Cold-store operators stack frozen goods by hand or with robots that wear heated jackets. The jackets tear and ice up, and need looking after. Our buyer runs its own freezers and pays for its own repairs. It wants a palletizing robot arm that lives in the freezer uncovered, works round the clock and starts again after a cold night.

The arm lifts a layer or a few cases from a conveyor, carries them level and sets them on pallets standing all round it. The gripper needs air and signal lines. A drive cabinet outside the cold room supplies and controls the arm, and is not part of this order. A lost shift costs more than a dearer part, so this is a premium product, but not one built without regard to price.

The maker is a machine builder with a foundry supplier. It cannot grind hardened gear teeth. Large bores from its mills scatter more than a close fit allows, so each one costs hand work.

| Need | Target or limit |
|---|---|
| Load at the tool face | 180 kg |
| Extra gear on the outer arm | 50 kg |
| Reach from the turning axis | 3,195 mm |
| Tool face height, 2.0 m out | 0.3 to 2.2 m |
| Turning | full circle, no blind sector |
| Loaded swing of 110° | 2.5 s at most |
| Return to a taught place | within 1 mm |
| Air; protection | -30 to +10 °C; IP65 |
| Mass | 1,300 kg at most |
| Base with its sockets | within 1.0 x 1.0 m |
| Repair | any motor changed with the arm still standing |
| Floor plate | eight M24 on a 934 mm circle |
| Tool face | ISO 9409-1-160-11-M12 |
| Supply | 400 V, through the cabinet |
| Volume | 200 a year |

---

**Level at 3.2 metres**

The load always stays level, so I need three places in space, one turn about the vertical, and something that keeps the tool face flat. Parallel rods would do the last job without a motor, but they bring a row of exposed pivots to grease at -30 °C. A sixth axis would tilt a load that must never tilt. I choose five driven axes: A1 turns the column, A2 and A3 swing the link arm and forearm, A5 levels the wrist and A6 turns the tool. There is no A4.

A2 sits 350 mm out and 675 mm up. The link arm is 1,350 mm long, the forearm 1,220 mm, and the wrist carries the tool axis 280 mm out and the tool face 250 mm down. With the link arm at its lowest, 5° above level, and the forearm level, the reach is 350 + 1,350 cos 5° + 1,220 + 280 = 3,195 mm. At 2.0 m out the stretched arm lifts the tool face to 2.6 m. Folded by 116° at the elbow, it comes down to 0.3 m.

At full reach the payload alone puts 180 x 9.81 x 2.845 = 5.0 kN m on A2. With the arm's own weight and the 50 kg on the forearm I estimate 11.7 kN m. A drive rated for that would need a much larger reducer and motor, so I add a counterbalance: a pulling cylinder of 63 mm bore and 28 mm rod, working against nitrogen in two accumulators. Its ring area is 2,500 mm². At 132 bar it pulls 33 kN and takes about 5.7 kN m off A2, which leaves 6.0.

**Five drives, two motor sizes**

Each joint turns on a bought cycloidal reducer whose main bearings are the joint's only bearings. That saves a second large bearing seat in every casting, and those seats are what this shop has to finish by hand. A1, A2 and A3 share one motor of 36 N m at standstill and 87.5 at peak. A5 and A6 share a smaller one of 12 and 36 N m. Two sizes keep the operator's spares few.

At full axis speed the motors turn at 3,800 to 4,460 rpm, below their limit of 4,500; A2 is the fastest, at 107 / 6 x 250 = 4,460 rpm. I take 80 % of motor torque through the gearing, capped by what the reducer bears. The loads are my estimates at full reach, in kN m:

| Axis | Holding + start | Rated / peak |
|---|---|---|
| A1 | 0 + 10.1 | 4.9 / 12.2 |
| A2 | 6.0 + 8.5 | 7.0 / 17.5 |
| A3 | 4.6 + 3.2 | 4.9 / 12.2 |
| A5 | 0.8 + 0.6 | 1.2 / 3.0 |
| A6 | 0 + 0.7 | 0.95 / 2.4 |

A2's brake holds 54 x 250 = 13.5 kN m, so it bears the arm even if the gas is lost.

Cables must rise through A1 and tool lines must pass through A6. Both reducers are therefore hollow, and their motors stand beside the axis and drive through a spur pair. The teeth are hobbed and case-hardened but can't be ground, so I thin them to leave room for distortion. The A1 mesh has 0.25 mm of play. At the tool that is 0.25 / 132.5 / 45 x 3,195 = 0.13 mm of the 1 mm allowed.

**More than one turn**

To leave no blind sector, A1 turns 185° each way. A fixed stop can't allow that: the column's lug and its two buffers are 104 mm wide, which is 22° at their radius of 275 mm. I let the buffers push a shoe along a curved track at the rear of the base, so the turn ends at 187° either way. In a crash at full speed the arm brings about 7.4 kJ. A stainless cup on the shoe folds up, taking about 185 kN x 38 mm = 7.0 kJ, and the buffer takes the rest. The cup and buffer are then renewed, which is cheaper than a reducer. The folding force must be proved by test.

The same turn twists the cables. One clamp in the base and one on the column leave 1.2 m free between them, so the twist is 185 / 1.2 = 154° a metre, against 180 for robot cable, to be confirmed at -30 °C. From the column on, the cables for A3, A5 and A6 run in a conduit that passes up through the hollow link arm, where no pallet can catch it. From the column's fitting to the one at the arm's foot it is 970 mm long, and it needs 920 with the arm laid forward.

**Castings, and steel rings in cold aluminium**

At 200 a year patterns pay, and welded boxes of this size would need jigs and stress relief each time. The base, column and link arm are sand-cast ductile iron. The forearm and wrist housing are A356, because iron there would weigh 2.6 times as much at the far end of A2's lever. Sand casting asks for draft, cores that can be supported and cleaned out, and 4 mm of stock on most milled faces. The link arm's wall is 13 mm and the forearm's 17 mm. The column's neck flares into its foot; I estimate 112 MPa there with A1 and A2 starting together, against a yield of 240. Each start and stop of A1 loads it with 52 ± 44 MPa, which I have yet to check against the fatigue strength of the cast skin.

Aluminium shrinks more than steel. From +20 to -30 °C a 62 mm bearing seat closes by 0.04 mm on the ring. I bore the main motors' seats to 62.06 mm, so the ring is still free in the freezer, and an O-ring stops it creeping when warm. The motor housings are extruded, with the long screw holes already in the profile. Oil, seals and iron must be cold grades, the iron with its notch toughness proved at -30 °C.

Brackets are laser-cut sheet, since no press tool pays at this volume. Reducers, windings, brakes, resolvers, connectors and accumulators are bought.

**Putting it together and keeping it going**

The cable clamp, connector panel, stop track and cable tube go on the base first. The column is lowered on with its reducer, which is screwed from below. The link arm follows, then the A1 and A2 motors, the forearm with the A3 motor, the wrist and the counterbalance, and last the wiring. Centre gears get their bearings on the bench, so no pressing force passes through a reducer.

Any motor comes off with four screws and two plugs. Its brake leaves with it, so the arm must be propped first, and oil may have to be drained. At A2 a prop alone is not enough, because the charged cylinder can pull an unloaded, folded arm upward: while the brake still holds, the cylinder's oil must be let off through its bleed valve until the gauge reads zero, and it is pumped in again afterwards. Each axis has a capped cartridge for finding zero again afterwards.

**Where I stand against the brief**

- 180 kg at 3,195 mm, with 50 kg on the forearm: not yet shown. A3 holds 4.6 of its 4.9 kN m, which is too thin for an estimate: the weights must be summed from the model, and A3 needs a larger reducer if they come out higher.
- Height at 2.0 m: met, 0.3 to 2.6 m.
- Full circle: met, 370°.
- Swing of 110°: met by calculation. Even held to 70°/s, two thirds of A1's limit, and ramped at a rate of 105°/s in 0.8 s, it takes 110 / 70 + 0.53 = 2.1 s.
- Return within 1 mm: to be tested. The A1 mesh uses 0.13 mm. Each arc minute of lost motion in the A1 reducer adds 0.93 mm, so its maker's figure is needed first.
- Cold and IP65: to be tested on a soaked machine. My loads leave out the reducers' drag after a cold night, which must be added before that.
- Round the clock: not shown. The reducers' life and the motors' heat must be calculated over the buyer's stacking cycle.
- Mass: met by estimate. I specify 1,093 kg, and the first machine gets weighed.
- Base: met, 0.83 x 0.86 m over its sockets.
- Motor change: met, with the arm propped and, for A2, the cylinder's pressure let off.
- Floor plate, tool face and 400 V supply: met, with eight holes for M24 on 934 mm, eleven M12 on 160 mm and motors wound for 400 V.
- Gripper lines: missed in part. The tool axis has a 60 mm passage, but I have laid no air or signal line from the base to the wrist, and the cable clamps have no hole to spare for one. Before release, an air hose and a signal cable must run from sockets on the base, through larger clamps, to a rotary feedthrough in the tool axis, because A6 turns 350° each way; the room in the conduit has to be worked out, and the hose's twist at -30 °C tested.
- 200 a year: the processes suit it; cost has not been worked out.

I accept some weak spots. Full speed and full load at full reach don't come together; the controller must ease the ramps. The A2 main bearing carries an estimated 12.5 of its 15 kN m of tilt. The large reducer seats are gauged and finished one by one. The A6 cartridge stays only 3 mm clear of the tool's face, so a wide gripper plate passes close to it, and the buyer must be asked to keep its top flat. The counterbalance is charged for -30 °C; in a hall at +40 °C its pressure may peak near 255 bar, below the bursting disc's 300. One gap I don't accept, and it stays open: the model doesn't yet have the gripper's air hose and signal cable with their sockets, larger clamps and rotary feedthrough.

design.py (build123d, millimetres) builds the pieces and their assembly, and ends with product, the parts list, where each made piece names the folder of its shop programs. Its other words: bodies: what moves as one, the first standing still; joins: how the copies of a body hold; joints: a tree, each at 0 in the pose drawn; stops: copies that meet at the end of a range; loops: pins that close a linkage; couples: gears, screws, belts and cables; followers: pushed along until they touch; springs: their two ends; cables: drawn only; order: each copy with the way it comes from, and how far; show: about six seconds of the product at work; stands: false if it is held, hung or bolted down; mounted: what a wall, door or bench holds; pushed: stays until it is moved on; yearly: how many are made in a year; spec: the ratings, loads, sizes and flows of such a product; drives: what moves each axis; tools: tool points with their payload; unit: two parts of one bought reducer or screw; tolerances: datums, sizes and fits that matter, by piece. Part 1 of 6:

FILE: design.py
"""Five-axis palletizing robot for freezers: 180 kg payload, 3195 mm reach."""
import math
from collections import defaultdict, namedtuple
from functools import cache

from build123d import *


# ================================================================ ways to state sizes
# A set of like holes into a plane. kind: drill, tap or ream; sink: a counterbore; then: a narrower passage beyond; both (diameter, depth).
Holes = namedtuple("Holes", "plane points d deep kind pitch sink then above through", defaults=("drill", None, None, None, 0, False))
# A round seat in a plane: steps of (radius, depth, lead-in); above: how much stock stands over the plane.
Seat = namedtuple("Seat", "plane steps above", defaults=(0,))
# A flat face in a plane, cut over an outline.
Flat = namedtuple("Flat", "plane corners above")
# A V-notch that runs along a plane's x.
Notch = namedtuple("Notch", "plane long")
# A piece of sheet: its flat outline, cut holes (x, y, diameter), windows, and bends across x (middle, angle).
Sheet = namedtuple("Sheet", "thick corners holes bends windows", defaults=((), ()))

PITCH = {3: 0.5, 4: 0.7, 5: 0.8, 6: 1, 8: 1.25, 10: 1.5, 12: 1.75, 16: 2}
CLEAR = {3: 3.4, 4: 4.5, 5: 5.5, 6: 6.6, 8: 9, 10: 11, 12: 13.5, 16: 17.5, 24: 26}
HEADS = {3: (5.5, 2.5), 4: (7, 3), 5: (8.5, 4), 6: (10, 5), 8: (13, 6), 10: (16, 8), 12: (18, 10), 16: (24, 14)}  # ISO 4762: head, key
STOCK, SPOT_FACE = 4, 2  # on the machined faces of castings
PILOT, SLIP, BOND, PRESS = 0.01, 0.02, 0.02, 0.02  # on the radius of a pilot that centres a gear, any other pilot, a bonded seat and a shrunk one
JOURNAL, FLOATING, END_PLAY = 0.005, 0.01, 0.5  # on the radius of a k5 journal and of a ring or hub that slides; behind a floating ring
COLD_SHRINK = 12e-6 * 50  # what aluminium shrinks more than steel, from +20 to -30 C
VEE_ANGLE, VEE_DEEP = 120, 2  # of the zeroing notches
BEND_K = 0.38
CENTRE = [(0, 0)]


def polar(radius, angle, about=(0, 0)):
    return about[0] + radius * math.cos(math.radians(angle)), about[1] + radius * math.sin(math.radians(angle))


def ring(radius, count, start=0):
    return [polar(radius, start + k * 360 / count) for k in range(count)]


def oblong(wide, high, radius=0, x=0, y=0):
    return [(x + sx * wide / 2, y + sy * high / 2, radius) for sx, sy in ((-1, -1), (1, -1), (1, 1), (-1, 1))]


def grid(wide, high, x=0, y=0):
    return [c[:2] for c in oblong(wide, high, 0, x, y)]


def octagon(across, radius):
    return [(*p, radius) for p in ring(across / 2 / math.cos(math.pi / 8), 8, 22.5)]


def both_sides(half):
    """An outline's right half, completed by its mirror image."""
    return half + [(-c[0], *c[1:]) for c in half[::-1]]


def right(y, x=0, z=0):
    """A plane at y that faces the robot's right; its own x and y are the link's x and z."""
    return Plane((x, y, z), (1, 0, 0), (0, -1, 0))


def left(y, x=0, z=0):
    """A plane at y that faces the robot's left; its own y is the link's -z."""
    return Plane((x, y, z), (1, 0, 0), (0, 1, 0))


def up(z, x=0, y=0):
    return Plane((x, y, z), (1, 0, 0), (0, 0, 1))


def down(z, x=0, y=0):
    """A plane at z that faces the floor; its own y is the link's -y."""
    return Plane((x, y, z), (1, 0, 0), (0, 0, -1))


def facing(angle, x, y, z):
    """A plane that stands across the link's xz plane and looks that many degrees above +x."""
    way = polar(1, angle)
    return Plane((x, y, z), (0, 1, 0), (way[0], 0, way[1]))


def radial(radius, angle, y, about=(0, 0)):
    x, z = polar(radius, angle, about)
    return facing(angle, x, y, z)


def upright(angle, x, y, z):
    """An upright plane that looks that many degrees to the left of +x."""
    return Plane((x, y, z), (0, 0, 1), (*polar(1, angle), 0))


def spun(plane, angle):
    return Plane(plane.location * Rot(0, 0, angle))


def flipped(plane):
    return Plane(plane.origin, plane.x_dir, -plane.z_dir)


def mirrored(points):
    """The same points, as the flipped plane has them."""
    return [(x, -y, *rest) for x, y, *rest in points]


def cold_seat(outer):
    """The radius of a seat in aluminium in which a steel ring of this diameter still floats in the freezer."""
    return round(outer / 2 * (1 + COLD_SHRINK) + FLOATING, 2)


def allowance(thick, angle=90):
    """The length that a bend takes of the flat; the inside radius is one thickness."""
    return math.radians(abs(angle)) * thick * (1 + BEND_K)


def bend_at(outside, thick):
    """The middle of a square bend whose leg has its outer face at this x."""
    return outside - 2 * thick + allowance(thick) / 2


def on_leg(outside, high, thick):
    """Where a height on that leg lies in the flat."""
    return outside - 4 * thick + allowance(thick) + high


# ================================================================ axes and pose
# Each link has its own frame: x runs along it, y along the level axes toward the robot's left.
A2_OUT, A2_HIGH = 350, 675
LINK_LONG, ARM_LONG = 1350, 1220
A6_OUT, FLANGE_DROP = 280, 250
YAW, LINK_RISE, ARM_RISE = 33, 113, 15  # the column from +x; link arm and forearm above level
A1_FROM_FRONT, ELBOW = 90 - YAW, LINK_RISE - ARM_RISE
A1_RANGE, A6_RANGE = 185, 350
LINK_RANGE = (5, 140)  # A2, as the link arm's rise
ELBOW_RANGE = (0, 155)  # A3, from stretched to folded
WRIST_RANGE = (-75, 120)  # A5, as the wrist's rise against the forearm
OVERRUN = 2  # from the controller's limit to a buffer, at both ends of each axis; only A6 has none

BASE = Location()
COLUMN = Rot(0, 0, -YAW)
LINK = COLUMN * Pos(A2_OUT, 0, A2_HIGH) * Rot(0, -LINK_RISE, 0)
ARM = LINK * Pos(LINK_LONG, 0, 0) * Rot(0, LINK_RISE - ARM_RISE, 0)
WRIST = ARM * Pos(ARM_LONG, 0, 0) * Rot(0, ARM_RISE, 0)

# ================================================================ motors, inside
# Angled receptacles: each is held by four screws through its flange, and swivels. thread: of the coupling nut; way: the hole for the leads; high: of the plug's axis; mouth: where the plug begins.
Connector = namedtuple("Connector", "socket plug thread flange pattern screw way body_r neck_r high mouth plug_r plug_long rating grams")
M40_POWER = Connector("Main motor socket", "Main motor plug", (40, 1.5), 40, 32, (4, 12), 20, 18, 12.5, 34, 22, 23, 90, "power, 630 V 75 A", (330, 420))
M23_POWER = Connector("Motor socket", "Motor plug", (23, 1), 26, 20, (3, 10), 12, 11, 7, 24, 14, 13.5, 72, "power, 630 V 30 A", (110, 130))
M17_SIGNAL = Connector("Signal socket", "Signal plug", (17, 1), 23, 17, (3, 10), 10, 9, 5.5, 19, 13, 10.5, 55, "signal, 12 poles 60 V", (55, 60))
SOCKET_FLANGE, SOCKET_SPIGOT, SOCKET_BACK, COUPLING = 4, 3, 22, 10

# z = 0 is the mounting face; the body lies above it, the shaft points down, the sockets sit on the +x side.
# key: (name, wide, high, sunk in the shaft, in the hub); wave: (thick, free height); swivel: of the sockets on their flat; torque and amps: at standstill and at peak.
Motor = namedtuple("Motor", "name side corner_r spigot_r bolt_r bolt flange end_d end_out key bearing seal_d wave stator_r rotor_r shield long brake_d brake_r brake_high tie_r tie power swivel lead_d circlip rating torque amps grams")
KEY, SMALL_KEY, BRAKE_KEY = ("Key", 8, 7, 4, 3.3), ("Small key", 6, 6, 3.5, 2.8), ("Brake key", 8, 7, 4, 3.3)  # DIN 6885 A
MAIN_MOTOR = Motor("Main", 192, 124, 90, 107.5, 12, 22, 25, 60, KEY, ("6206", 30, 62, 16), 47, (0.6, 3.2), 80, 45, 200, 292, 28, 62, 34, 92, 6, M40_POWER, 0, 4, (26.6, 1.5),
                   "6 kW at 3000 rpm, 4500 rpm at most, 400 V", (36, 87.5), (29, 70), (11500, 4300, 3200))
WRIST_MOTOR = Motor("Wrist", 144, 95, 65, 82.5, 10, 18, 20, 50, SMALL_KEY, ("6205", 25, 52, 15), 40, (0.5, 3), 58, 33, 150, 226, 24, 45, 28, 69, 5, M23_POWER, 35, 2.6, (22.9, 1.2),
                    "2.5 kW at 3000 rpm, 4500 rpm at most, 400 V", (12, 36), (10, 29), (4600, 1600, 1300))
SPIGOT, REGISTER, BORE_STEP, LID_THICK, LID_EDGE, END_WASHER, DRAW = 6, 6, 3, 10, 2, 4, 1  # a shaft ends DRAW short of the hub that its screw clamps
SHOULDER_OUT = SPIGOT + 2  # the shaft's shoulder stands proud of the spigot: a hub runs clear of the flange, and oil reaches the lip seal
BORE_CLIP, BORE_CLIP_DEEP, BORE_CLIP_SLOT = 2, 1.5, 2.15  # DIN 472, for both front bearings
RESOLVER_R, RESOLVER_BORE, RESOLVER_HIGH, RESOLVER_PROUD, RESOLVER_BOSS_R = 26, 12, 18, 0.2, 46
CLAMP_R, CLAMP_WASHER, CLAMP_LONG = 30, (14, 1.5), 10  # the M4 screws that clamp a resolver
CAP_R, CAP_HIGH, LID_BOSS = 40, 10, 12  # sealing caps
KEY_LONG, KEY_FROM_END, BRAKE_KEY_LONG = 32, 5, 22
BRAKE_HUB, WAVE_ROOM, LOCK_WASHER = 30, 2, 0.8
CORD = 3  # of all O-rings
GROOVE_DEEP, GROOVE_WIDE, LIGHT_GROOVE = 2.3, 4, 2.6


def resolver_low(m):
    return m.long + LID_THICK - RESOLVER_HIGH


def socket_places(m):
    """The power socket lies over the winding's head, and the signal socket in line with it at the tail; each looks toward the flange, less its swivel."""
    return [(c, spun(facing(0, m.side / 2, 0, z), m.swivel - 90)) for c, z in ((m.power, m.shield - m.power.way / 2 - 2), (M17_SIGNAL, m.long - SOCKET_BACK))]


def socket_screws(c, plane):
    return Holes(plane, grid(c.pattern, c.pattern), c.screw[0], c.screw[1] - SOCKET_FLANGE + 1.5, "tap")


def motor_holes(m):
    """The holes of a motor's flange, housing, shield, lid and shaft."""
    ties, shield_top, wall = ring(m.tie_r, 4, 22.5), m.shield + m.bearing[3] + 6, m.side / 2 - m.stator_r
    return {"mount": Holes(up(m.flange), ring(m.bolt_r, 4, 45), CLEAR[m.bolt], m.flange, through=True),
            "ties": Holes(up(m.flange), ties, m.tie, 2 * m.tie + 2, "tap"),
            "lid": Holes(up(m.long + LID_THICK), ties, CLEAR[m.tie], LID_THICK, through=True),
            "brake": Holes(up(shield_top), ring(m.brake_r - 8, 3, 60), m.tie, 2 * m.tie + 2, "tap"),
            "leads": Holes(up(shield_top), [((m.brake_r + m.stator_r + BORE_STEP) / 2, 0)], 9, shield_top - m.shield, through=True),
            "clamps": Holes(up(m.long + LID_THICK - RESOLVER_PROUD), ring(CLAMP_R, 3, 60), 4, CLAMP_LONG, "tap"),
            "dowel": Holes(right(-m.side / 2, 0, (m.shield + shield_top) / 2), CENTRE, DOWEL_D, wall, "ream", through=True),
            "shield dowel": Holes(right(-m.stator_r - BORE_STEP, 0, (m.shield + shield_top) / 2), CENTRE, DOWEL_D + 0.2, 11, above=1),
            "end": Holes(down(DRAW - m.end_out), CENTRE, 8, 19, "tap"),
            "tail": Holes(up(resolver_low(m) + RESOLVER_HIGH - 1 - DRAW), CENTRE, 4, CLAMP_LONG, "tap")}


def housing_holes(m):
    holes = {"dowel": motor_holes(m)["dowel"]}
    for c, plane in socket_places(m):
        holes[c.socket] = Holes(plane, CENTRE, c.way, m.side / 2 - m.stator_r + 1, through=True)
        holes[c.socket + " screws"] = socket_screws(c, plane)
    return holes


def motor_seat(m, plane, ways, faced_r=0, above=STOCK, pilot_deep=SPIGOT + 1):
    """Where a motor goes: a face, a step for the O-ring, the H7 pilot of the IEC flange, and ways (radius, depth) for the shaft."""
    steps = [(m.spigot_r + GROOVE_WIDE, GROOVE_DEEP), (m.spigot_r, pilot_deep, 0.5), *ways]
    return Seat(plane, ([(faced_r, 0)] if faced_r else []) + steps, above if faced_r else 0)


def motor_screws(m, plane, deep):
    return Holes(plane, ring(m.bolt_r, 4, 45), m.bolt, deep, "tap")


# ================================================================ cycloidal reducers, inside
# z = 0 is the carrier's face. case: from, flange from, flange to, end; radii: nose, flange, pilot, tail; bolts: (radius, count, thread, first angle, and the dowel's radius and angle
# if it isn't between the first two); rated: torque and tilting moment in Nm; grams: case, input.
Reducer = namedtuple("Reducer", "name works case radii case_bolts carrier_bolts ratio rated grams")
# The works: carrier radius, main bearing (bore radius, outer radius, width), heights (front plate, disc, carrier, spur gear), cranks (circle, journal radius), input radius, bore radius,
# grams (carrier, bearing, disc, crankshaft).
Works = namedtuple("Works", "name carrier_r bearing heights crank input_r bore_r grams")
A1_WORKS = Works("A1", 172, (163, 185, 20), (44, 18, 122, 14), (118, 15), 78, 70, (43000, 3100, 7800, 1100))
A2_WORKS = Works("A2", 146, (138, 156, 20), (40, 20, 108, 12), (72, 16), 22, 25, (28000, 2100, 7000, 1250))  # its discs are 8 % larger than A3's and a quarter wider: 1.45 times the torque
MAIN_WORKS = Works("Main", 136, (128, 143, 18), (42, 16, 108, 12), (66, 14), 22, 25, (26500, 1450, 4900, 950))
A5_WORKS = Works("A5", 80, (72, 83, 12), (36, 10, 80, 9), (44, 8), 20, 22, (6400, 400, 850, 230))
A6_WORKS = Works("A6", 100, (90, 102, 10), (26, 8, 62, 8), (67, 8), 46, 42, (6500, 450, 970, 180))
A1_REDUCER = Reducer("A1", A1_WORKS, (9, 41, 66, 124), (192, 240, 205, 202), (222, 18, 12, 0, (215, 190)), (145, 16, 16, 0), 45, (4900, 34000), (31000, 8200))
A2_REDUCER = Reducer("A2", A2_WORKS, (9, 25, 50, 110), (166, 195, 166, 163), (181, 32, 12, 0), (122, 16, 16, 11.25), 250, (7000, 15000), (19000, 1350))
A3_REDUCER = Reducer("A3", MAIN_WORKS, (9, 27, 52, 110), (152, 180, 152, 150), (166, 32, 12, 0), (110, 24, 12, 0), 219, (4900, 11000), (13000, 620))
A5_REDUCER = Reducer("A5", A5_WORKS, (7, 22, 40, 82), (92, 112, 92, 90), (102, 16, 8, 0), (52, 12, 12, 15, (36, 30)), 145, (1200, 3900), (4600, 900))
A6_REDUCER = Reducer("A6", A6_WORKS, (-4, -4, 44, 64), (137, 137, 110, 108), (124, 12, 10, 5), (80, 12, 8, 15, (67, 45)), 36.75, (950, 2400), (10200, 1700))
RING_PINS, PILOT_LONG, DOWEL_D, DOWEL_LONG, A1_SUNK = 40, 16, 8, 20, 13
DOWEL_BORE = 5.5  # the pilot centres a reducer; the dowel that clocks it is a spring pin, which yields to the places of its two holes
DOWEL_OVER = {8: 0.015, 16: 0.018}  # hardened dowels are ground m6
A1_FACE, A2_FACE, A3_FACE, A5_FACE, A6_FACE = 215, -70, -140, -5, -234  # the carriers' faces


def bolt_ring(bolts):
    return ring(bolts[0], bolts[1], bolts[3])


def dowel_spot(bolts):
    return [polar(*bolts[4]) if len(bolts) > 4 else polar(bolts[0], bolts[3] + 180 / bolts[1])]


def case_seat(r, plane, deep):
    """The tapped holes and the dowel hole for a reducer's case; the plane faces the case's flange."""
    return {"case": Holes(plane, mirrored(bolt_ring(r.case_bolts)), r.case_bolts[2], deep, "tap"),
            "case dowel": Holes(plane, mirrored(dowel_spot(r.case_bolts)), DOWEL_D, DOWEL_LONG / 2 + 3, "ream")}


def carrier_seat(r, plane, thick, sink=None):
    """The holes for a reducer's carrier; the plane faces the carrier, and the screws come from behind."""
    return {"carrier": Holes(flipped(plane).offset(thick), mirrored(bolt_ring(r.carrier_bolts)), CLEAR[r.carrier_bolts[2]], thick, sink=sink, through=True),
            "carrier dowel": Holes(plane, dowel_spot(r.carrier_bolts), DOWEL_D, DOWEL_LONG / 2 + 3, "ream")}


def carrier_thread(r):
    return Holes(down(0), mirrored(bolt_ring(r.carrier_bolts)), r.carrier_bolts[2], round(1.5 * r.carrier_bolts[2]) + 4, "tap")


def oil_plugs(plane, points, reach, above=0):
    return Holes(plane, points, 18, 14, "tap", 1.5, then=(10, reach), above=above)


def buffer_hole(plane):
    return Holes(plane, CENTRE, 10, 20, "tap")


# Spur stages ahead of the two hollow reducers
# screws: (circle, thread), far enough out for a driver to pass the bearing; hub, bearing and seal run up from the gear's top.
Stage = namedtuple("Stage", "name motor module pinion wheel wide angle low screws bore_r bearing tube_r seal")
A1_STAGE = Stage("A1", MAIN_MOTOR, 2.5, 22, 106, 25, 170, 375, (89, 8), 54, ("61824", 120, 150, 16), 50, (120, 12))
A6_STAGE = Stage("A6", WRIST_MOTOR, 2, 28, 84, 20, 80, -149, (67, 6), 37, ("61817", 85, 110, 13), 35, (85, 8))
STAGES = {s.name: s for s in (A1_STAGE, A6_STAGE)}
GEAR_GAP, BACKLASH, GEAR_PILOT, RELIEF = 4, 0.05, 3, 1


def stage_offset(s):
    return s.module * (s.pinion + s.wheel) / 2


def stage_ceiling(s):
    return s.low + s.wide + GEAR_GAP


# ================================================================ base
FOOT_HIGH, BASE_EDGE, BASE_DECK, NECK_TOP, NECK_R, BASE_WALL = 28, 218, 234, 248, 210, 17
FOOT_QUARTER = [(190, -358, 150), (292, -404, 70), (415, -296, 24), (415, -200, 60), (406, -140, 60)]
FOOT = both_sides(FOOT_QUARTER + [(x, -y, r) for x, y, r in FOOT_QUARTER[::-1]])  # 830 wide, and 830 long with the connector box
BASE_LOW = both_sides([(140, -348, 600), (404, -240, 26), (402, -40, 300), (396, 232, 50), (250, 312, 100), (175, 338, 30)])
BASE_HIGH = both_sides([(132, -314, 600), (384, -214, 26), (386, -40, 300), (368, 40, 50), (245, 175, 100), (160, 316, 30)])
POCKET_X, POCKET_Z, POCKET_W, POCKET_H, POCKET_END, MOUTH_ROUND = 281, 161, 160, 78, -120, 6
RECESS_Z, RECESS, RECESS_LEDGE = 114, both_sides([(136, -385), (52, -216, 18)]), oblong(100, 24, 5, 0, -216)
BOX_W, BOX_HIGH, BOX_FACE, PANEL_Z, BOX_LEAN = 310, 204, 434, 108, 1.2  # connector box
PANEL_FACE = Plane(left(BOX_FACE, 0, -STOCK).location * Rot(BOX_LEAN, 0, 0) * Pos(0, -PANEL_Z - STOCK))
SEAT_LOW, WELL_R, WELL_FLOOR, RIB_X = 172, 198, 221, 178
TUBE_FLANGE_R, TUBE_SEAT, TUBE_BORE_R, TUBE_TOP, TUBE_SPIGOT_R, TUBE_SPIGOT = 76, 197, 46, 452, 52, 11
FLOOR_CIRCLE = 467  # eight M24 on 934, and two pins just outside them
FLOOR_HOLES = [polar(FLOOR_CIRCLE, side + sign * angle) for side in (0, 180) for sign in (1, -1) for angle in (37, 44)]
PANEL_SCREWS = grid(270, 140) + [(0, -70), (0, 70)]
CARTRIDGE_OUT, CARTRIDGE_ANGLE, CARTRIDGE_LONG, CARTRIDGE_THREAD, CARTRIDGE_R = 250, 120, 46, 16, 8  # zeroing cartridges
POST = up(NECK_TOP - 2, *polar(CARTRIDGE_OUT, CARTRIDGE_ANGLE - 90))
A1_NOTCH = Notch(spun(POST, CARTRIDGE_ANGLE - 90), 32)
STOP_SPAN, STOP_LOW, STOP_TOP, STOP_OUT, STOP_HIGH, STOP_LUG, STOP_WEB = 44, 250, 300, 275, 274, 40, 12  # A1 stop piece, on the column
BUFFER_R, BUFFER_HIGH = 25, 32
# Its buffers push a shoe along a track at the base's rear, so that A1 stops beyond half a turn either way. They bear the drive's peak, 42 kN. At full speed and reach
# A1 brings 7.4 kJ: a cup on the shoe then folds up with 185 kN over 38 mm, and cup and buffer are renewed. All else bears 60 kNm: four spring pins in the stop piece and four
# dowels in the track (100 kN at most; they shear at 140 and 165), and five sleeves from the reducer's case into the column (54 kN; 149). The shoe's heel lifts with 100 kN, which
# bends the track's lips with 290 MPa and pulls on two M12 of 70 kN
STOP_BOLTS, SUNK_BOLTS = ([polar(A1_REDUCER.case_bolts[0], a) for a in angles] for angles in (range(-40, 41, 20), range(60, 301, 20)))
STOP_DOWEL, STOP_DOWELS, SLEEVE = (12.5, 20, 28), [polar(A1_REDUCER.case_bolts[0], a) for a in (-30, -10, 10, 30)], (13.5, 21, 28)  # spring pins: bore, outside, length
TRAIL_R, SHOE_SPAN, SHOE_HALF, SHOE_FOOT_HALF, SHOE_FOOT, TRAIL_PLAY = 296, 10, 23, 33, 12, 0.5  # spans and swings are degrees to each side
CUP_R, CUP_WALL, CUP_FREE, CUP_SUNK, CUP_HEAD_R, CUP_HEAD = 19, 4, 58, 8, 21, 5
CUP_OUT, CUP_ANGLE, CUP_BACK = 288, 18, 70  # a cup lies on the tangent at this radius and angle, from this far back; half folded, it stands square to the buffer
TRAIL_SWING = round(A1_RANGE + OVERRUN - 180 + CUP_ANGLE + math.degrees(math.asin((STOP_LUG / 2 + BUFFER_HIGH + CUP_FREE - CUP_BACK) / (CUP_OUT - CUP_HEAD_R))), 1)
SLOT_SWING = TRAIL_SWING + SHOE_SPAN
TRACK_LOW, TRACK_THICK, TRACK_SWING, TRACK_HALF, TRACK_CORNER, TRACK_SUNK, TRACK_SLAB = 221, 25, SLOT_SWING + 6, 58, 30, 13, 21
TRACK_SCREWS = [polar(TRAIL_R + 45 * way, 90 + side * angle) for angle in (13, 26, 38) for way in (-1, 1) for side in (-1, 1)]
TRACK_DOWEL, TRACK_DOWELS = (16, 40), [polar(TRAIL_R + 18 * way, 90 + side * (SLOT_SWING + TRACK_SWING) / 2) for way in (-1, 1) for side in (-1, 1)]
HARNESS_X, HARNESS_PAD_Y, HARNESS_SCREWS = -30, 266, [(0, -30), (0, 30)]  # for the base's cable clamp
HARNESS_PAD = spun(down(SEAT_LOW, HARNESS_X, HARNESS_PAD_Y), 90)
DRAIN_AT, NIPPLE_LONG, NIPPLE_PROUD = (370, 60), 37, 3  # a hose leads the A1 oil to a plug in the side of the connector box
BASE_SEAT = Seat(up(WELL_FLOOR), [(A1_WORKS.carrier_r, WELL_FLOOR - A1_FACE, 1), (TUBE_FLANGE_R, WELL_FLOOR - TUBE_SEAT, 1), (TUBE_SPIGOT_R, WELL_FLOOR - TUBE_SEAT + TUBE_SPIGOT + 1, 1)], 1)
BASE_FLATS = {"foot": Flat(down(0), oblong(900, 960), STOCK + 1)}
BASE_HOLES = {
    "floor": Holes(up(FOOT_HIGH), FLOOR_HOLES, CLEAR[24], FOOT_HIGH, through=True),
    "floor pins": Holes(up(FOOT_HIGH), [polar(FLOOR_CIRCLE + 14, a) for a in (-40.5, 220.5)], 12, FOOT_HIGH, "ream", through=True),
    **carrier_seat(A1_REDUCER, up(A1_FACE), A1_FACE - SEAT_LOW, (28, 3)),
    "tube": Holes(up(TUBE_SEAT), ring(67, 4, 45), 6, 13, "tap"),
    "drain": oil_plugs(down(SEAT_LOW), [polar(102, 30)], A1_FACE - SEAT_LOW),
    "outlet": Holes(upright(180, 1 - BOX_W / 2, *DRAIN_AT), CENTRE, 18, 26, "tap", 1.5, above=1, through=True),
    "track": Holes(up(TRACK_LOW), TRACK_SCREWS, 12, TRACK_SLAB, "tap"),
    "harness": Holes(HARNESS_PAD, HARNESS_SCREWS, 8, 16, "tap"),
    "recess": Holes(up(RECESS_Z), [(-35, -246), (35, -246)], 8, 13, "tap"),
    "track dowels": Holes(up(TRACK_LOW), TRACK_DOWELS, TRACK_DOWEL[0], TRACK_SLAB + 1, "ream"),
    "well": Holes(up(WELL_FLOOR), [polar(179, a) for a in (55, 125)], 8, WELL_FLOOR - SEAT_LOW, through=True),  # melt water runs off the A1 seal
    "earth": Holes(down(SEAT_LOW), [polar(102, -60)], 8, 14, "tap", sink=(22, SPOT_FACE)),
    "panel": Holes(PANEL_FACE, PANEL_SCREWS, 6, 13, "tap"),
}

# ================================================================ column
RING_R, RING_SEAM, SEAM_STEP, RING_TOP, DECK_TOP, DECK = A1_REDUCER.radii[1], 368, 1.5, 400, 428, 436
RING_LOW = A1_FACE + A1_REDUCER.case[2]
NOTCH_WIDE, NOTCH_DEEP, NOTCH_HIGH, NOTCH_CORNER = 40, 13, 43, 8.5
HEAD = [(190, 380, 15), (492, 508, 200), (584, 596, 110), (584, 907, 228), (112, 907, 228), (112, 380, 15)]
HEAD_NEAR, HEAD_FAR, A2_MOTOR_FACE = -66, 50, -30
BOWL = [(162, 506, 135), (340, 506, 150), (546, 598, 120), (546, 871, 190), (162, 871, 186)]
# The neck is a hollow box that flares from the head into the foot. At its worst place it has 52 MPa while holding at full reach, 44 more or less at each start and stop
# of A1, and 112 with a start of A2 as well; the iron yields at 240.
# Rows: z; x of its back, its widest place and its bow; y of its two flanks; half the bow's width
NECK_ROWS = [(376, 10, 150, 222, -165, 165, 56), (404, 40, 185, 280, -152, 142, 58), (432, 64, 210, 336, -118, 110, 52), (462, 82, 244, 396, -86, 88, 48),
             (500, 98, 320, 464, -66, 70, 42), (545, 116, 380, 510, -54, 56, 32), (600, 136, 400, 530, -44, 40, 24)]
NECK_ROOM = [(390, oblong(98, 216, 34, 129, -8)), (432, oblong(140, 146, 36, 160, -8)), (462, oblong(200, 110, 36, 207, -8)), (476, oblong(194, 92, 34, 211, -6)),
             (496, oblong(90, 72, 26, 170, 0)), (520, oblong(44, 56, 20, 156, -2))]
CROWN_PAD = oblong(50, 24, 4, 388, 897)
REAR_ARM = [(-440, 726, 20), (-280, 744, 200), (-62, 724, 50), (88, 550, 200), (140, 440, 20), (95, 385, 20), (-125, 385, 30), (-215, 528, 120), (-425, 574, 30), (-446, 650, 40)]
REAR_POCKET = [(-334, 708, 20), (-78, 696, 30), (62, 535, 30), (98, 448, 12), (-128, 448, 30), (-195, 556, 60), (-334, 586, 20)]
REAR_NEAR, REAR_FAR, REAR_WEB = -210, -135, -184
TIE_WEB = [(74, 400, 8), (160, 400, 8), (140, 470, 30), (106, 556, 12), (74, 556, 12)]
PIVOT, BALANCER_Y = (-390, 662), -280
EYE_BEARING = ("SL045008", 40, 68, 38)
A2_STOP_R, A2_STOP_Y, A2_BLOCK = 230, -97, (-140, -95)  # the stop block under the head: its two radial faces, in degrees from +x
A2_BLOCK_SECTION = [(200, 20), (230, 20), (258, 88, 16), (257, 125, 22), (202, 125, 6)]  # radius and -y
A2_BLOCK_ROOT = [(140, [(-50, 398, 4), (-134, 398, 22), (-122, 472, 14), (-50, 472, 4)]), (320, [(-40, 436, 4), (-123, 420, 22), (-122, 468, 8), (-40, 468, 4)])]  # x, and corners in y and z
A1_MOTOR = spun(up(DECK, *polar(stage_offset(A1_STAGE), A1_STAGE.angle)), A1_STAGE.angle - 90)
A2_MOTOR = spun(left(A2_MOTOR_FACE, A2_OUT, A2_HIGH), 90)
A2_NOTCH_R = 161
A2_CARTRIDGE = left(A2_MOTOR_FACE, A2_OUT, A2_HIGH + A2_NOTCH_R)
RDC_AT, RDC_FEET = up(DECK, 62, 178), [(-55, -10), (55, -10)]
TUBE_PAD, TUBE_PAD_SCREWS = spun(up(DECK, 0, 90), -90), [(0, -20), (0, 20)]  # for the cable clamp over the A1 tube
PLATE_PAD = left(RING_R + 12, 0, 352)  # for the rating plate
GUIDE_PAD, GUIDE_SCREWS = right(-244, -96, 397), [(-31, 0), (31, 0)]
LOOP_PAD, LOOP_SCREWS = right(REAR_NEAR - 3, -335, 500), [(-66, 88), (-14, 82)]


def stop_plane(radius, angle, sense, y, about=(0, 0)):
    """The seat of a buffer that a flank meets at this angle, coming in this sense (1: rising)."""
    x, z = polar(BUFFER_HIGH, angle + 90 * sense, polar(radius, angle, about))
    return facing(angle - 90 * sense, x, y, z)


A1_CEILING = stage_ceiling(A1_STAGE)
COLUMN_SEATS = {
    "A1 case": Seat(down(RING_LOW), [(300, 0), (A1_REDUCER.radii[2], 62, 1)], STOCK + 1),
    "A1 bearing": Seat(down(A1_CEILING), [(A1_STAGE.bearing[2] / 2 + FLOATING, A1_STAGE.bearing[3] + END_PLAY, 1), (69, A1_STAGE.bearing[3] + RELIEF)]),
    "A1 seal": Seat(up(DECK), [(68, 0), (A1_STAGE.seal[0] / 2, DECK - A1_CEILING, 0.8)], STOCK + 1),
    "A1 motor": motor_seat(MAIN_MOTOR, A1_MOTOR, [(34, DECK - A1_CEILING + 2)], 138, STOCK + 1),
    **{f"box foot {k + 1}": Seat(Plane(RDC_AT.location * Pos(*at)), [(27, 0)], STOCK + 1) for k, at in enumerate(RDC_FEET)},
    "tube bracket": Seat(TUBE_PAD, [(44, 0)], STOCK + 1),
    "A2 carrier": Seat(right(A2_FACE - 5, A2_OUT, A2_HIGH), [(188, 0), (A2_WORKS.carrier_r, 5, 1)], STOCK + 1),
    "A2 motor": motor_seat(MAIN_MOTOR, A2_MOTOR, [(28, A2_MOTOR_FACE - A2_FACE)], 137, STOCK + 1),
    "A2 cartridge": Seat(A2_CARTRIDGE, [(16, 0)], STOCK + 1),
    "pivot": Seat(right(BALANCER_Y + EYE_BEARING[3] / 2, *PIVOT), [(50, 0)], STOCK + 1),
    "pivot back": Seat(left(REAR_FAR + 2, *PIVOT), [(50, 0)], STOCK + 1),
}
COLUMN_HOLES = {
    **case_seat(A1_REDUCER, down(RING_LOW), 26),
    "case": Holes(down(RING_LOW), mirrored(SUNK_BOLTS), 12, 26, "tap"),
    "sleeves": Holes(down(RING_LOW), mirrored(STOP_BOLTS), 12, 38, "tap", sink=(SLEEVE[1], SLEEVE[2] / 2)),
    "A1 motor": motor_screws(MAIN_MOTOR, A1_MOTOR, 21),
    "A1 fill": oil_plugs(up(DECK_TOP, -10, -100), CENTRE, DECK_TOP - A1_CEILING + 1, 2),
    "A1 cartridge": Holes(up(RING_LOW + 18, *polar(CARTRIDGE_OUT, CARTRIDGE_ANGLE)), CENTRE, 12, 18, "tap", through=True),
    **carrier_seat(A2_REDUCER, right(A2_FACE, A2_OUT, A2_HIGH), A2_MOTOR_FACE - A2_FACE, (26, 17)),
    "A2 motor": motor_screws(MAIN_MOTOR, A2_MOTOR, 22),
    "A2 cartridge": Holes(A2_CARTRIDGE, CENTRE, 12, 20, "tap", then=(9, 46)),
    "pivot": Holes(COLUMN_SEATS["pivot"].plane, CENTRE, EYE_BEARING[1], REAR_FAR + 2 - BALANCER_Y - EYE_BEARING[3] / 2, "ream", through=True),
    "box": Holes(RDC_AT, RDC_FEET, 8, 16, "tap"),
    "tube bracket": Holes(TUBE_PAD, TUBE_PAD_SCREWS, 8, 16, "tap"),
    "guide": Holes(GUIDE_PAD, GUIDE_SCREWS, 10, 19, "tap"),
    "loop": Holes(LOOP_PAD, LOOP_SCREWS, 8, 16, "tap"),
    "fixture web": Holes(right(REAR_NEAR), [(-250, 650), (-70, 650)], 8, REAR_WEB - REAR_NEAR, through=True),
}
STOP_HOLES = {"bolts": Holes(up(STOP_LOW + STOP_WEB), STOP_BOLTS, CLEAR[12], STOP_WEB, through=True),
              "dowels": Holes(up(STOP_LOW + STOP_WEB), STOP_DOWELS, STOP_DOWEL[1], STOP_WEB, through=True),
              "buffers": Holes(right(-STOP_LUG / 2, STOP_OUT, STOP_HIGH), CENTRE, 10, STOP_LUG, "tap", through=True)}

# ================================================================ link arm
LINK_PARTING, LINK_WALL = -200, 13
LINK_ROWS = [(-40, -378, -150, -192, 246, -160, 226), (60, -385, -140, -190, 244, -156, 224), (140, -392, -135, -170, 216, -140, 194),
             (260, -400, -140, -142, 186, -110, 165), (420, -403, -155, -123, 173, -86, 150), (620, -400, -168, -118, 162, -70, 135),
             (850, -385, -168, -121, 151, -76, 120), (1080, -346, -154, -132, 150, -94, 114), (1230, -304, -144, -147, 158, -112, 116),
             (1350, -256, -142, -158, 163, -134, 128), (1430, -228, -143, -137, 137, -118, 110), (1478, -217, -145, -93, 86, -78, 68),
             (1500, -212, -148, -48, 42, -38, 33), (1506, -210, -150, -15, 12, -11, 9)]
CRANK, LUG_R, FORK = (38, 180), 62, 94
ARCH = [(-80, -230), (20, -230), (25, -178, 20), (106, -112, 130), (120, 45, 90), (70, CRANK[1] - LUG_R, 50), (CRANK[0] - LUG_R, CRANK[1] - LUG_R, LUG_R - 2),
        (CRANK[0] - LUG_R, 262, LUG_R + 15), (120, 262), (120, 290), (-80, 290)]
ROD_SLOT = [(-60, 100), (96, 100, 20), (120, 152, 30), (250, 222), (250, 300), (-60, 300)]
HUB_R, HUB_FACE, HUB_CROWN, HUB_CORE_R = A2_REDUCER.radii[1], -215, -222, 157
# The open foot hands the arm's bending to the hub through its front and back walls. The front wall is cast solid to the hub and thickens toward the hub's lid,
# and the back wall runs on as the floor of the rod's slot
LID_INSIDE, HEEL_INSIDE = HUB_FACE - 3, -132
FOOT_HEEL = [(0, -220), (270, -220), (270, HEEL_INSIDE), (152, HEEL_INSIDE, 24), (166, -60), (0, -60)]
FOOT_HAUNCH = [(-335, -220), (LINK_PARTING, -220), (LINK_PARTING, HEEL_INSIDE), (LID_INSIDE, HEEL_INSIDE), (-335, -158)]  # y and z
FORK_BLOCK, SLOT_ROUND = [(-80, 104), (132, 104, 20), (156, 136, 40), (204, 160, 60), (300, 168), (300, 270), (-80, 270)], 12
A2_FLANGE = A2_FACE - A2_REDUCER.case[2]
# Two buffers on the hub meet the column's block flat and with their whole face; the drive's peak presses with 76 kN. Each is backed by a ramp that reaches over the
# reducer's flange. Rows: degrees behind the buffer, y of the ramp's inner face
A2_STOPS = {"forward": (1, LINK_RANGE[0] - OVERRUN, A2_BLOCK[1], [(0, -71, 258), (14, -72, 247), (34, -76, 236), (54, -84, 228), (72, -108, 206)]),
            "backward": (-1, LINK_RANGE[1] + OVERRUN, A2_BLOCK[0], [(0, -71, 258), (12, -76, 250), (26, -96, 234), (42, -122, 208)])}
A2_SEATS = {name: stop_plane(A2_STOP_R, face - rise, sense, A2_STOP_Y) for name, (sense, rise, face, _) in A2_STOPS.items()}
HUB_NOSE = [(*polar(150, -112), 3), (*polar(230, -135), 14), (*polar(150, -158), 3)]
ELBOW_PLATE, ELBOW_POCKET_R = -168, 125
SCOOP, SCOOP_R = ((370, -403, 38), (1030, -356, 24)), 70  # the long hollow in the outer face: its two ends
# A hollow in the back keeps the upper accumulator clear until the backward buffer is crushed to a quarter, at 148 degrees
HOLLOW_AT, HOLLOW_R, HOLLOW_HALF = facing(-4, 385, BALANCER_Y, 222), 76, 90
LINK_PADS = [(right(-403, 258, 44), 44, 130), (right(-344, 1108, 16), 36, 84)]
CRANK_FLOOR, CRANK_PIN_D, CRANK_INNER, CRANK_PIN_END, CRANK_PLATE_R = -360, 50, -244, -215, 47
CRANK_SCREWS, CRANK_PIN_SCREWS = [polar(35, a) for a in (-37, 143)], [polar(13, a) for a in (-37, 143)]
A3_STOP_R, A3_BACK_STOP_R, A3_STOP_Y, A3_STOP_ANGLE, A3_LUG_WIDE = 242, 208, -107, -17, 12
FIN_BOSS = (168, -204)  # the A3 cartridge, on the forearm
A3_LUG = ELBOW_RANGE[1] + OVERRUN - A3_STOP_ANGLE  # the lug's leading flank, in degrees behind the link arm's direction
A3_FLANKS = (-A3_LUG - A3_LUG_WIDE, -A3_LUG)
A3_LUG_STEP = -100  # the cartridge passes over this lower step
A3_LUG_SECTION = [(176, 160), (186, 134), (187, 84, 3), (233, 84, 3), (234, -A3_LUG_STEP, 3), (274, -A3_LUG_STEP, 3), (276, 160)]  # radius and -y
A3_NOTCH = Notch(spun(left(A3_LUG_STEP, *polar(264, sum(A3_FLANKS) / 2, (LINK_LONG, 0))), -sum(A3_FLANKS) / 2), 28)  # across the lug
HUB_PAD, HUB_PAD_SHAPE, HUB_SCREWS = right(HUB_CROWN - 3), oblong(42, 108, 14, 55, -9), [(54, -44), (54, 26)]
LINK_SEATS = {
    "A2 case": Seat(left(A2_FLANGE), [(HUB_R + 3, 0), (A2_REDUCER.radii[2], PILOT_LONG + 3, 1), (A2_REDUCER.radii[3] + 2, A2_REDUCER.case[3] - A2_REDUCER.case[2] + 3)], STOCK + 1),
    "A3 carrier": Seat(left(A3_FACE + 5, LINK_LONG), [(166, 0), (MAIN_WORKS.carrier_r, 5, 1)], STOCK + 1),
    "crank": Seat(right(CRANK_FLOOR, *CRANK), [(CRANK_PLATE_R + 3, 0), (CRANK_PIN_D / 2, BALANCER_Y - FORK / 2 - CRANK_FLOOR + 1, 0.8)], 32),
}

LINK_HOLES = {
    **case_seat(A2_REDUCER, left(A2_FLANGE), 19),
    **carrier_seat(A3_REDUCER, left(A3_FACE, LINK_LONG), A3_FACE - ELBOW_PLATE, (20, 2)),
    "crank inner": Holes(right(CRANK_INNER - SPOT_FACE, *CRANK), CENTRE, EYE_BEARING[1], CRANK_PIN_END - CRANK_INNER + SPOT_FACE + 1, "ream", sink=(CRANK_PIN_D - 3, SPOT_FACE)),
    "crank plate": Holes(right(CRANK_FLOOR, *CRANK), CRANK_SCREWS, 8, 17, "tap"),
    "bracket": Holes(HUB_PAD, HUB_SCREWS, 8, 14, "tap"),
    **{name + " buffer": buffer_hole(seat) for name, seat in A2_SEATS.items()},
    "lower pad": Holes(LINK_PADS[0][0], [(-8, -14), (-8, 14)], 6, 24, "tap", through=True),
    "upper pad": Holes(LINK_PADS[1][0], [(0, -14), (0, 14)], 6, 24, "tap", through=True),
    **{f"fixture {k + 1}": Holes(flipped(Plane(plane.location * Pos(x, -14, -across))), CENTRE, 8, deep, above=6, through=True)  # behind the pads; they drain the arm too
       for k, ((plane, *_), x, across, deep) in enumerate(zip(LINK_PADS, (-8, 0), (263, 244), (20, 72)))},
    "A2 fill": oil_plugs(radial(184, 141, -161), CENTRE, 32, 12),
    "A2 drain": oil_plugs(radial(184, 174, -161), CENTRE, 32, 12),
}

# ================================================================ forearm
ARM_PARTING, ARM_WALL = -60, 17
ARM_ROWS = [(20, -80, 16, -168, 160, -158, 150), (170, -100, 28, -168, 154, -154, 140), (275, -120, 38, -152, 147, -130, 124),
            (450, -122, 44, -119, 145, -92, 122), (660, -122, 40, -92, 145, -64, 120), (860, -124, 20, -85, 147, -56, 122),
            (1020, -127, -20, -93, 147, -70, 126), (1140, -130, -44, -113, 146, -100, 128), (1220, -130, -48, -122, 133, -114, 120),
            (1280, -129, -48, -104, 107, -97, 96), (1320, -126, -48, -68, 70, -61, 62), (1339, -122, -49, -16, 16, -12, 12)]
ELBOW_R, A3_FLANGE, A3_MOTOR_FACE, A3_FLOOR = A3_REDUCER.radii[1], A3_FACE + A3_REDUCER.case[2], 25, -10
A5_FLANGE, A5_FLOOR, HEAD_R = A5_FACE - A5_REDUCER.case[2], -101, 117
SWEEP_R, SWEEP_FLOOR = 284, -80  # the side is let in where the link arm's stop lug passes
HUB_RELIEF_R, HUB_RELIEF = 204, -77  # a ring round the A3 hub
EAR, EAR_FACE, EAR_ROOT = (1356, -43), -124, [(1290, 30, 5), (1380, -10, 28), (1394, -62, 28), (1290, -92, 5)]
LIFTING_LUG = [(247, 177, 9), (253, 129, 5), (354, 129, 5)]
FIN = [(110, -130), (140, -222, 30), (192, -238, 22), (258, -165, 120), (268, -120)]
FIN_NEAR, FIN_FAR = -68, -50
DISHES = [((1138, 20), 58), ((1286, 42), 23), ((1189, -82), 23)]
SIDE_PADS = [right(-126, 543, -8), right(-130, 962, 2), right(-127, 977, 98)]
CLIP_PADS = [spun(right(-126, 488, 42), 90), spun(right(-131, 1024, 58), -90)]
CLIP_SCREWS = [(-12, -10), (-12, 10)]
SHIELD_PAD = [(258, 118, 12), (262, 12, 40), (330, -56, 30), (366, -40, 14), (392, 118, 12)]
SHIELD_FACE, SHIELD_SCREWS, ELBOW_SCREWS = -125, [(282, 30), (302, 22), (288, 8), (308, 0)], [(278, 98), (304, 92)]
CORE_HOLES, CORE_HOLE_R = [left(48, 430, 14), left(36, 790, 30)], CAP_R
ARM_CUPS = [(right(A3_FLANGE), A3_REDUCER.radii[2], A3_FLOOR - A3_FLANGE), (left(A5_FLANGE, ARM_LONG), A5_REDUCER.radii[2], A5_FLANGE - A5_FLOOR)]
A3_MOTOR = left(A3_MOTOR_FACE)
A3_STOP = stop_plane(A3_STOP_R, A3_STOP_ANGLE, 1, A3_STOP_Y)
# The lug's other flank meets a buffer on a horn behind the hub when the elbow is stretched; drive and weight press on it with 80 kN
HORN_ANGLE = A3_FLANKS[0] + ELBOW_RANGE[0] - OVERRUN
HORN_ROWS = [(0, -132, 233), (36, -131, 227), (72, -124, 206), (128, -94, 128)]  # depth behind the buffer, y of the tip, and reach from the axis
HORN_TOE = [(-84, -78, 146), (-40, -79, 216), (0, -80, 233)]  # it runs out ahead of the buffer, clear of the lug
HORN_PAD, HORN_PAD_R = left(20, *polar(180, 160)), 34  # a level seat on its sloping back, for the riser that feeds it
A3_BACK_STOP = stop_plane(A3_BACK_STOP_R, HORN_ANGLE, -1, A3_STOP_Y)
ARM_STOPS = [A3_STOP, A3_BACK_STOP, facing(-8, 1080, 8, 114), facing(-77, 1069, 8, 8)]  # the two of A5
ARM_SEATS = {
    "A3 case": Seat(right(A3_FLANGE), [(ELBOW_R + 3, 0), (A3_REDUCER.radii[2], 62, 1)], STOCK + 1),
    "A3 motor": motor_seat(MAIN_MOTOR, A3_MOTOR, [(28, A3_MOTOR_FACE - A3_FLOOR + 1)], 160, 8),
    "A5 case": Seat(left(A5_FLANGE, ARM_LONG), [(HEAD_R + 4, 0), (A5_REDUCER.radii[2], 46, 1)], 14),
    "ear": Seat(right(EAR_FACE, *EAR), [(15, 46)]),
    **{f"core hole {k + 1}": Seat(plane, [(CORE_HOLE_R, CAP_HIGH, 0.8)]) for k, plane in enumerate(CORE_HOLES)},
}
ARM_HOLES = {
    **case_seat(A3_REDUCER, right(A3_FLANGE), 29),
    **{"A5 " + name: holes for name, holes in case_seat(A5_REDUCER, left(A5_FLANGE, ARM_LONG), 21).items()},
    "A3 motor": motor_screws(MAIN_MOTOR, A3_MOTOR, 23),
    "A3 oil": oil_plugs(A3_MOTOR, [(0, -128), (0, 128)], A3_MOTOR_FACE - A3_FLOOR + 1),
    "A5 fill": oil_plugs(radial(127, 90, -78, (ARM_LONG, 0)), CENTRE, 42, 10),
    "A5 drain": oil_plugs(radial(117, 45, -84, (ARM_LONG, 0)), CENTRE, 32, 10),
    "A3 cartridge": Holes(left(FIN_FAR, *FIN_BOSS), CENTRE, 12, 28, "tap", through=True),
    "A5 cartridge": Holes(right(EAR_FACE + 46, *EAR), CENTRE, 12, 24, "tap", through=True),
    **{f"pad {k + 1}": Holes(plane, CENTRE, 8, 28, "tap", through=True) for k, plane in enumerate(SIDE_PADS)},
    **{f"fixture {k + 1}": Holes(left(y, plane.origin.X, plane.origin.Z), CENTRE, 8, 26, above=6, through=True)  # behind the pads; they drain the arm too
       for k, (plane, y) in enumerate(zip(SIDE_PADS, (44, -4)))},
    **{f"clip {k + 1}": Holes(plane, CLIP_SCREWS, 6, 13, "tap") for k, plane in enumerate(CLIP_PADS)},
    "shield": Holes(right(SHIELD_FACE), SHIELD_SCREWS + [(368, 54), (346, -38)], 6, 12, "tap"),
    "bracket": Holes(right(SHIELD_FACE), ELBOW_SCREWS, 6, 14, "tap"),
    "spare": Holes(right(-120), [(550, 92)], 6, 9, "tap", above=1),
    **{f"buffer {k + 1}": buffer_hole(plane) for k, plane in enumerate(ARM_STOPS)},
}

# ================================================================ wrist
BAND_R, BAND_TOP, BAND_PARTING = 150, -98, -144
BAND_LOW = A6_FACE + A6_REDUCER.case[2]
CHEEK_R, CHEEK_FAR, CHEEK_WEB = 110, 33, 16  # the A5 screws and their hardened washers lie in a recess under the motor
PINION_WAY = (33, 53)  # it ends well above the screw holes of the A6 case; only a narrow pocket for the pinion's screw goes deeper
CHEEK = [(-CHEEK_R, CHEEK_R, CHEEK_R - 1), (52, CHEEK_R, 100), (168, 16, 14), (176, -104, 30), (176, -184, 5), (82, -184, 90),
         (40, -162, 8), (-12, -170, 8), (-8, -CHEEK_R, 5), (-CHEEK_R, -CHEEK_R, 92)]
BAND = [(180, -BAND_R, 18), (A6_OUT + BAND_R, -BAND_R, BAND_R - 1), (A6_OUT + BAND_R, 42, 110), (372, 200, 55), (222, 212, 40), (165, 75, 80), (85, 30, 5), (85, 0, 5), (154, -38, 40), (160, -88, 60)]
BAND_POCKETS = [[(205, 122, 4), (250, 142, 20), (276, 156, 20), (322, 156, 20), (345, 134, 20), (382, 112, 4), (360, 184, 25), (236, 194, 15)], [(92, 14, 3), (140, -10, 5), (140, 44, 5)]]
A5_MOTOR = spun(left(CHEEK_FAR), -90)
A6_MOTOR = spun(up(BAND_TOP, *polar(stage_offset(A6_STAGE), A6_STAGE.angle, (A6_OUT, 0))), A6_STAGE.angle + 90)
A6_CEILING = stage_ceiling(A6_STAGE)
BAND_SIDE = right(-BAND_R + 1)
WRIST_SCREWS = [(200, -122), (200, -161)]
A5_NOTCH = Notch(spun(right(-28, EAR[0] - ARM_LONG, EAR[1]), math.degrees(math.atan2(EAR[1], EAR[0] - ARM_LONG))), 30)
WRIST_SEATS = {
    "A6 case": Seat(down(BAND_LOW, A6_OUT), [(A6_REDUCER.radii[2], 24, 1)]),
    "A6 bearing": Seat(down(A6_CEILING, A6_OUT), [(cold_seat(A6_STAGE.bearing[2]), A6_STAGE.bearing[3] + END_PLAY, 0.8), (50, A6_STAGE.bearing[3] + RELIEF),
                                                  (A6_STAGE.seal[0] / 2, A6_STAGE.bearing[3] + RELIEF + A6_STAGE.seal[1], 0.5), (A6_STAGE.tube_r + 1, BAND_TOP - A6_CEILING)]),
    "A6 motor": motor_seat(WRIST_MOTOR, A6_MOTOR, [PINION_WAY, (18, 66)]),
    "A5 carrier": Seat(right(A5_FACE - 4), [(96, 0), (A5_WORKS.carrier_r, 4, 0.8)], STOCK + 1),
    "A5 motor": motor_seat(WRIST_MOTOR, A5_MOTOR, [(24, CHEEK_FAR - A5_FACE)], 108, STOCK + 1, CHEEK_FAR - A5_FACE - CHEEK_WEB),
}
WRIST_FLATS = {"top": Flat(up(BAND_TOP), [(182, -170), (450, -170), (450, 230), (182, 230)], STOCK + 1),
               "bottom": Flat(down(BAND_LOW), oblong(400, 420, 0, 260, -30), STOCK + 1),
               "side": Flat(BAND_SIDE, oblong(150, 110, 0, 245, BAND_PARTING), 3)}
WRIST_HOLES = {
    **case_seat(A6_REDUCER, down(BAND_LOW, A6_OUT), 25),
    **carrier_seat(A5_REDUCER, right(A5_FACE), CHEEK_WEB),
    "A5 motor": motor_screws(WRIST_MOTOR, A5_MOTOR, 25),
    "A6 motor": motor_screws(WRIST_MOTOR, A6_MOTOR, 19.5),
    "A6 drain": oil_plugs(BAND_SIDE, [(268, -153)], 52),
    "A6 fill": oil_plugs(up(BAND_TOP, 345, -48), CENTRE, BAND_TOP - A6_CEILING + 1),
    "fixture": Holes(up(BAND_TOP), [(225, 144)], 16, BAND_TOP - A6_CEILING + 3, through=True),  # into a dry pocket
    "bracket": Holes(BAND_SIDE, WRIST_SCREWS, 8, 18, "tap"),
    "spare": Holes(BAND_SIDE, [(249, -122), (246, -172), (270, -114)], 6, 10, "tap"),
}
TOOL_R, TOOL_CIRCLE, TOOL_PILOT_R, TOOL_PILOT_DEEP = 100, 80, 50, 8  # ISO 9409-1-160-11-M12
TOOL_SPIGOT_R, TOOL_SPIGOT, WRIST_BORE_R, WRIST_TUBE_SEAT_R, WRIST_TUBE_TOP = 54, 6, 30, 33, -92
TOOL_THICK, TOOL_DOWEL = FLANGE_DROP + A6_FACE, dowel_spot(A6_REDUCER.carrier_bolts)
A6_NOTCH = Notch(upright(90, 0, TOOL_R, -TOOL_THICK / 2), TOOL_THICK + 4)
A6_CARTRIDGE = upright(110, *polar(TOOL_R + 2 + CARTRIDGE_LONG, 110), CARTRIDGE_R + 3 - TOOL_THICK)  # it stays 3 above the tool's face
TOOL_HOLES = {"tool": Holes(down(-TOOL_THICK), ring(TOOL_CIRCLE, 12)[1:], 12, TOOL_THICK, "tap", through=True),
              "tool dowel": Holes(down(-TOOL_THICK), [(TOOL_CIRCLE, 0)], 12, TOOL_THICK, "ream", through=True),
              "carrier": carrier_seat(A6_REDUCER, up(0), TOOL_THICK, (15, 9))["carrier"],
              "carrier dowel": Holes(down(-TOOL_THICK), mirrored(TOOL_DOWEL), DOWEL_D, TOOL_THICK, "ream", through=True)}

# ================================================================ counterbalance, inside
# Oil on the rod's side, 2500 mm2, pulls with 22.5 kN at 90 bar while the link arm stands upright. Laid forward, it has pushed 0.56 l into 1.8 l of nitrogen:
# 132 bar (174 after a fast stroke), 33 kN, and 5.7 kNm off A2. It is charged to these figures for -30 C. As a real gas, and with the oil's swelling, the same charge
# gives 120, 183 and 237 bar at +25 C, and peaks at 255 at +40 C. A bursting disc opens at 300 bar, below what accumulators (330) and seals (400) bear.
# The pins stand 556 to 787 apart in work, and 816 with the forward A2 buffer crushed flat; the piston is free from 553 to 817.
# Its frame: x runs from the rear pivot to the crank pin.
CRANK_AT = (Pos(A2_OUT, 0, A2_HIGH) * Rot(0, -LINK_RISE, 0) * Pos(CRANK[0], 0, CRANK[1])).position
BALANCER_LONG = math.dist(PIVOT, (CRANK_AT.X, CRANK_AT.Z))
BALANCER = COLUMN * Pos(PIVOT[0], BALANCER_Y, PIVOT[1]) * Rot(0, math.degrees(math.atan2(PIVOT[1] - CRANK_AT.Z, CRANK_AT.X - PIVOT[0])), 0)
EYE_WIDE, REAR_EYE_R, ROD_EYE_R, ROD_EYE_NECK = 36, 54, 47, 82
CAP_FROM, BARREL_FROM, CAP_TO, BARREL_TO, BARREL_R, BORE_R = 54, 72, 76, 366, 37.5, 31.5
BLOCK_FROM, BLOCK_TO, BLOCK_WIDE, BLOCK_HIGH, GALLERY, GLAND_DEEP = 305, 390, 98, 98, 371, 14
PORT, PORT_ANGLE, PORT_NECK, GAUGE_PORT = (328, 76), 155, 47, (361, 57)
PORT_DEEP = round((GALLERY - PORT[0]) / math.cos(math.radians(180 - PORT_ANGLE)))
BLOCK_HALF = [(BLOCK_FROM, PORT_NECK, 3), (PORT[0] - (PORT[1] - PORT_NECK) * math.tan(math.radians(180 - PORT_ANGLE)), PORT_NECK, 8.5),
              (PORT[0] + (BLOCK_HIGH - PORT[1]) * math.tan(math.radians(180 - PORT_ANGLE)), BLOCK_HIGH, 4), (BLOCK_TO, BLOCK_HIGH, 14)]
ROD_R, ROD_FROM, PISTON_LONG, ROD_THREAD = 14, -477, 26, 30  # the rod's x runs from the crank pin
ROD_FLATS, FLATS_LONG, FLATS_BACK, CHROME = 24, 12, 3, 0.02  # a spanner holds the rod while piston and eye are tightened
GUIDE_BAND, GUIDE_PLAY, METAL_GAP, BURST = (1.5, 4), 0.02, 0.25, 300  # piston and rod run on plastic guide rings (thick, wide), and no metal touches
GLAND_R, GLAND_FLANGE, GLAND_NOSE_R, GLAND_NOSE = 48.5, 9, 27, 26
SOCKET_R, PIN_HEAD, PLATE_THICK, REAR_PLATE_R = 36.5, 10, 6, 42
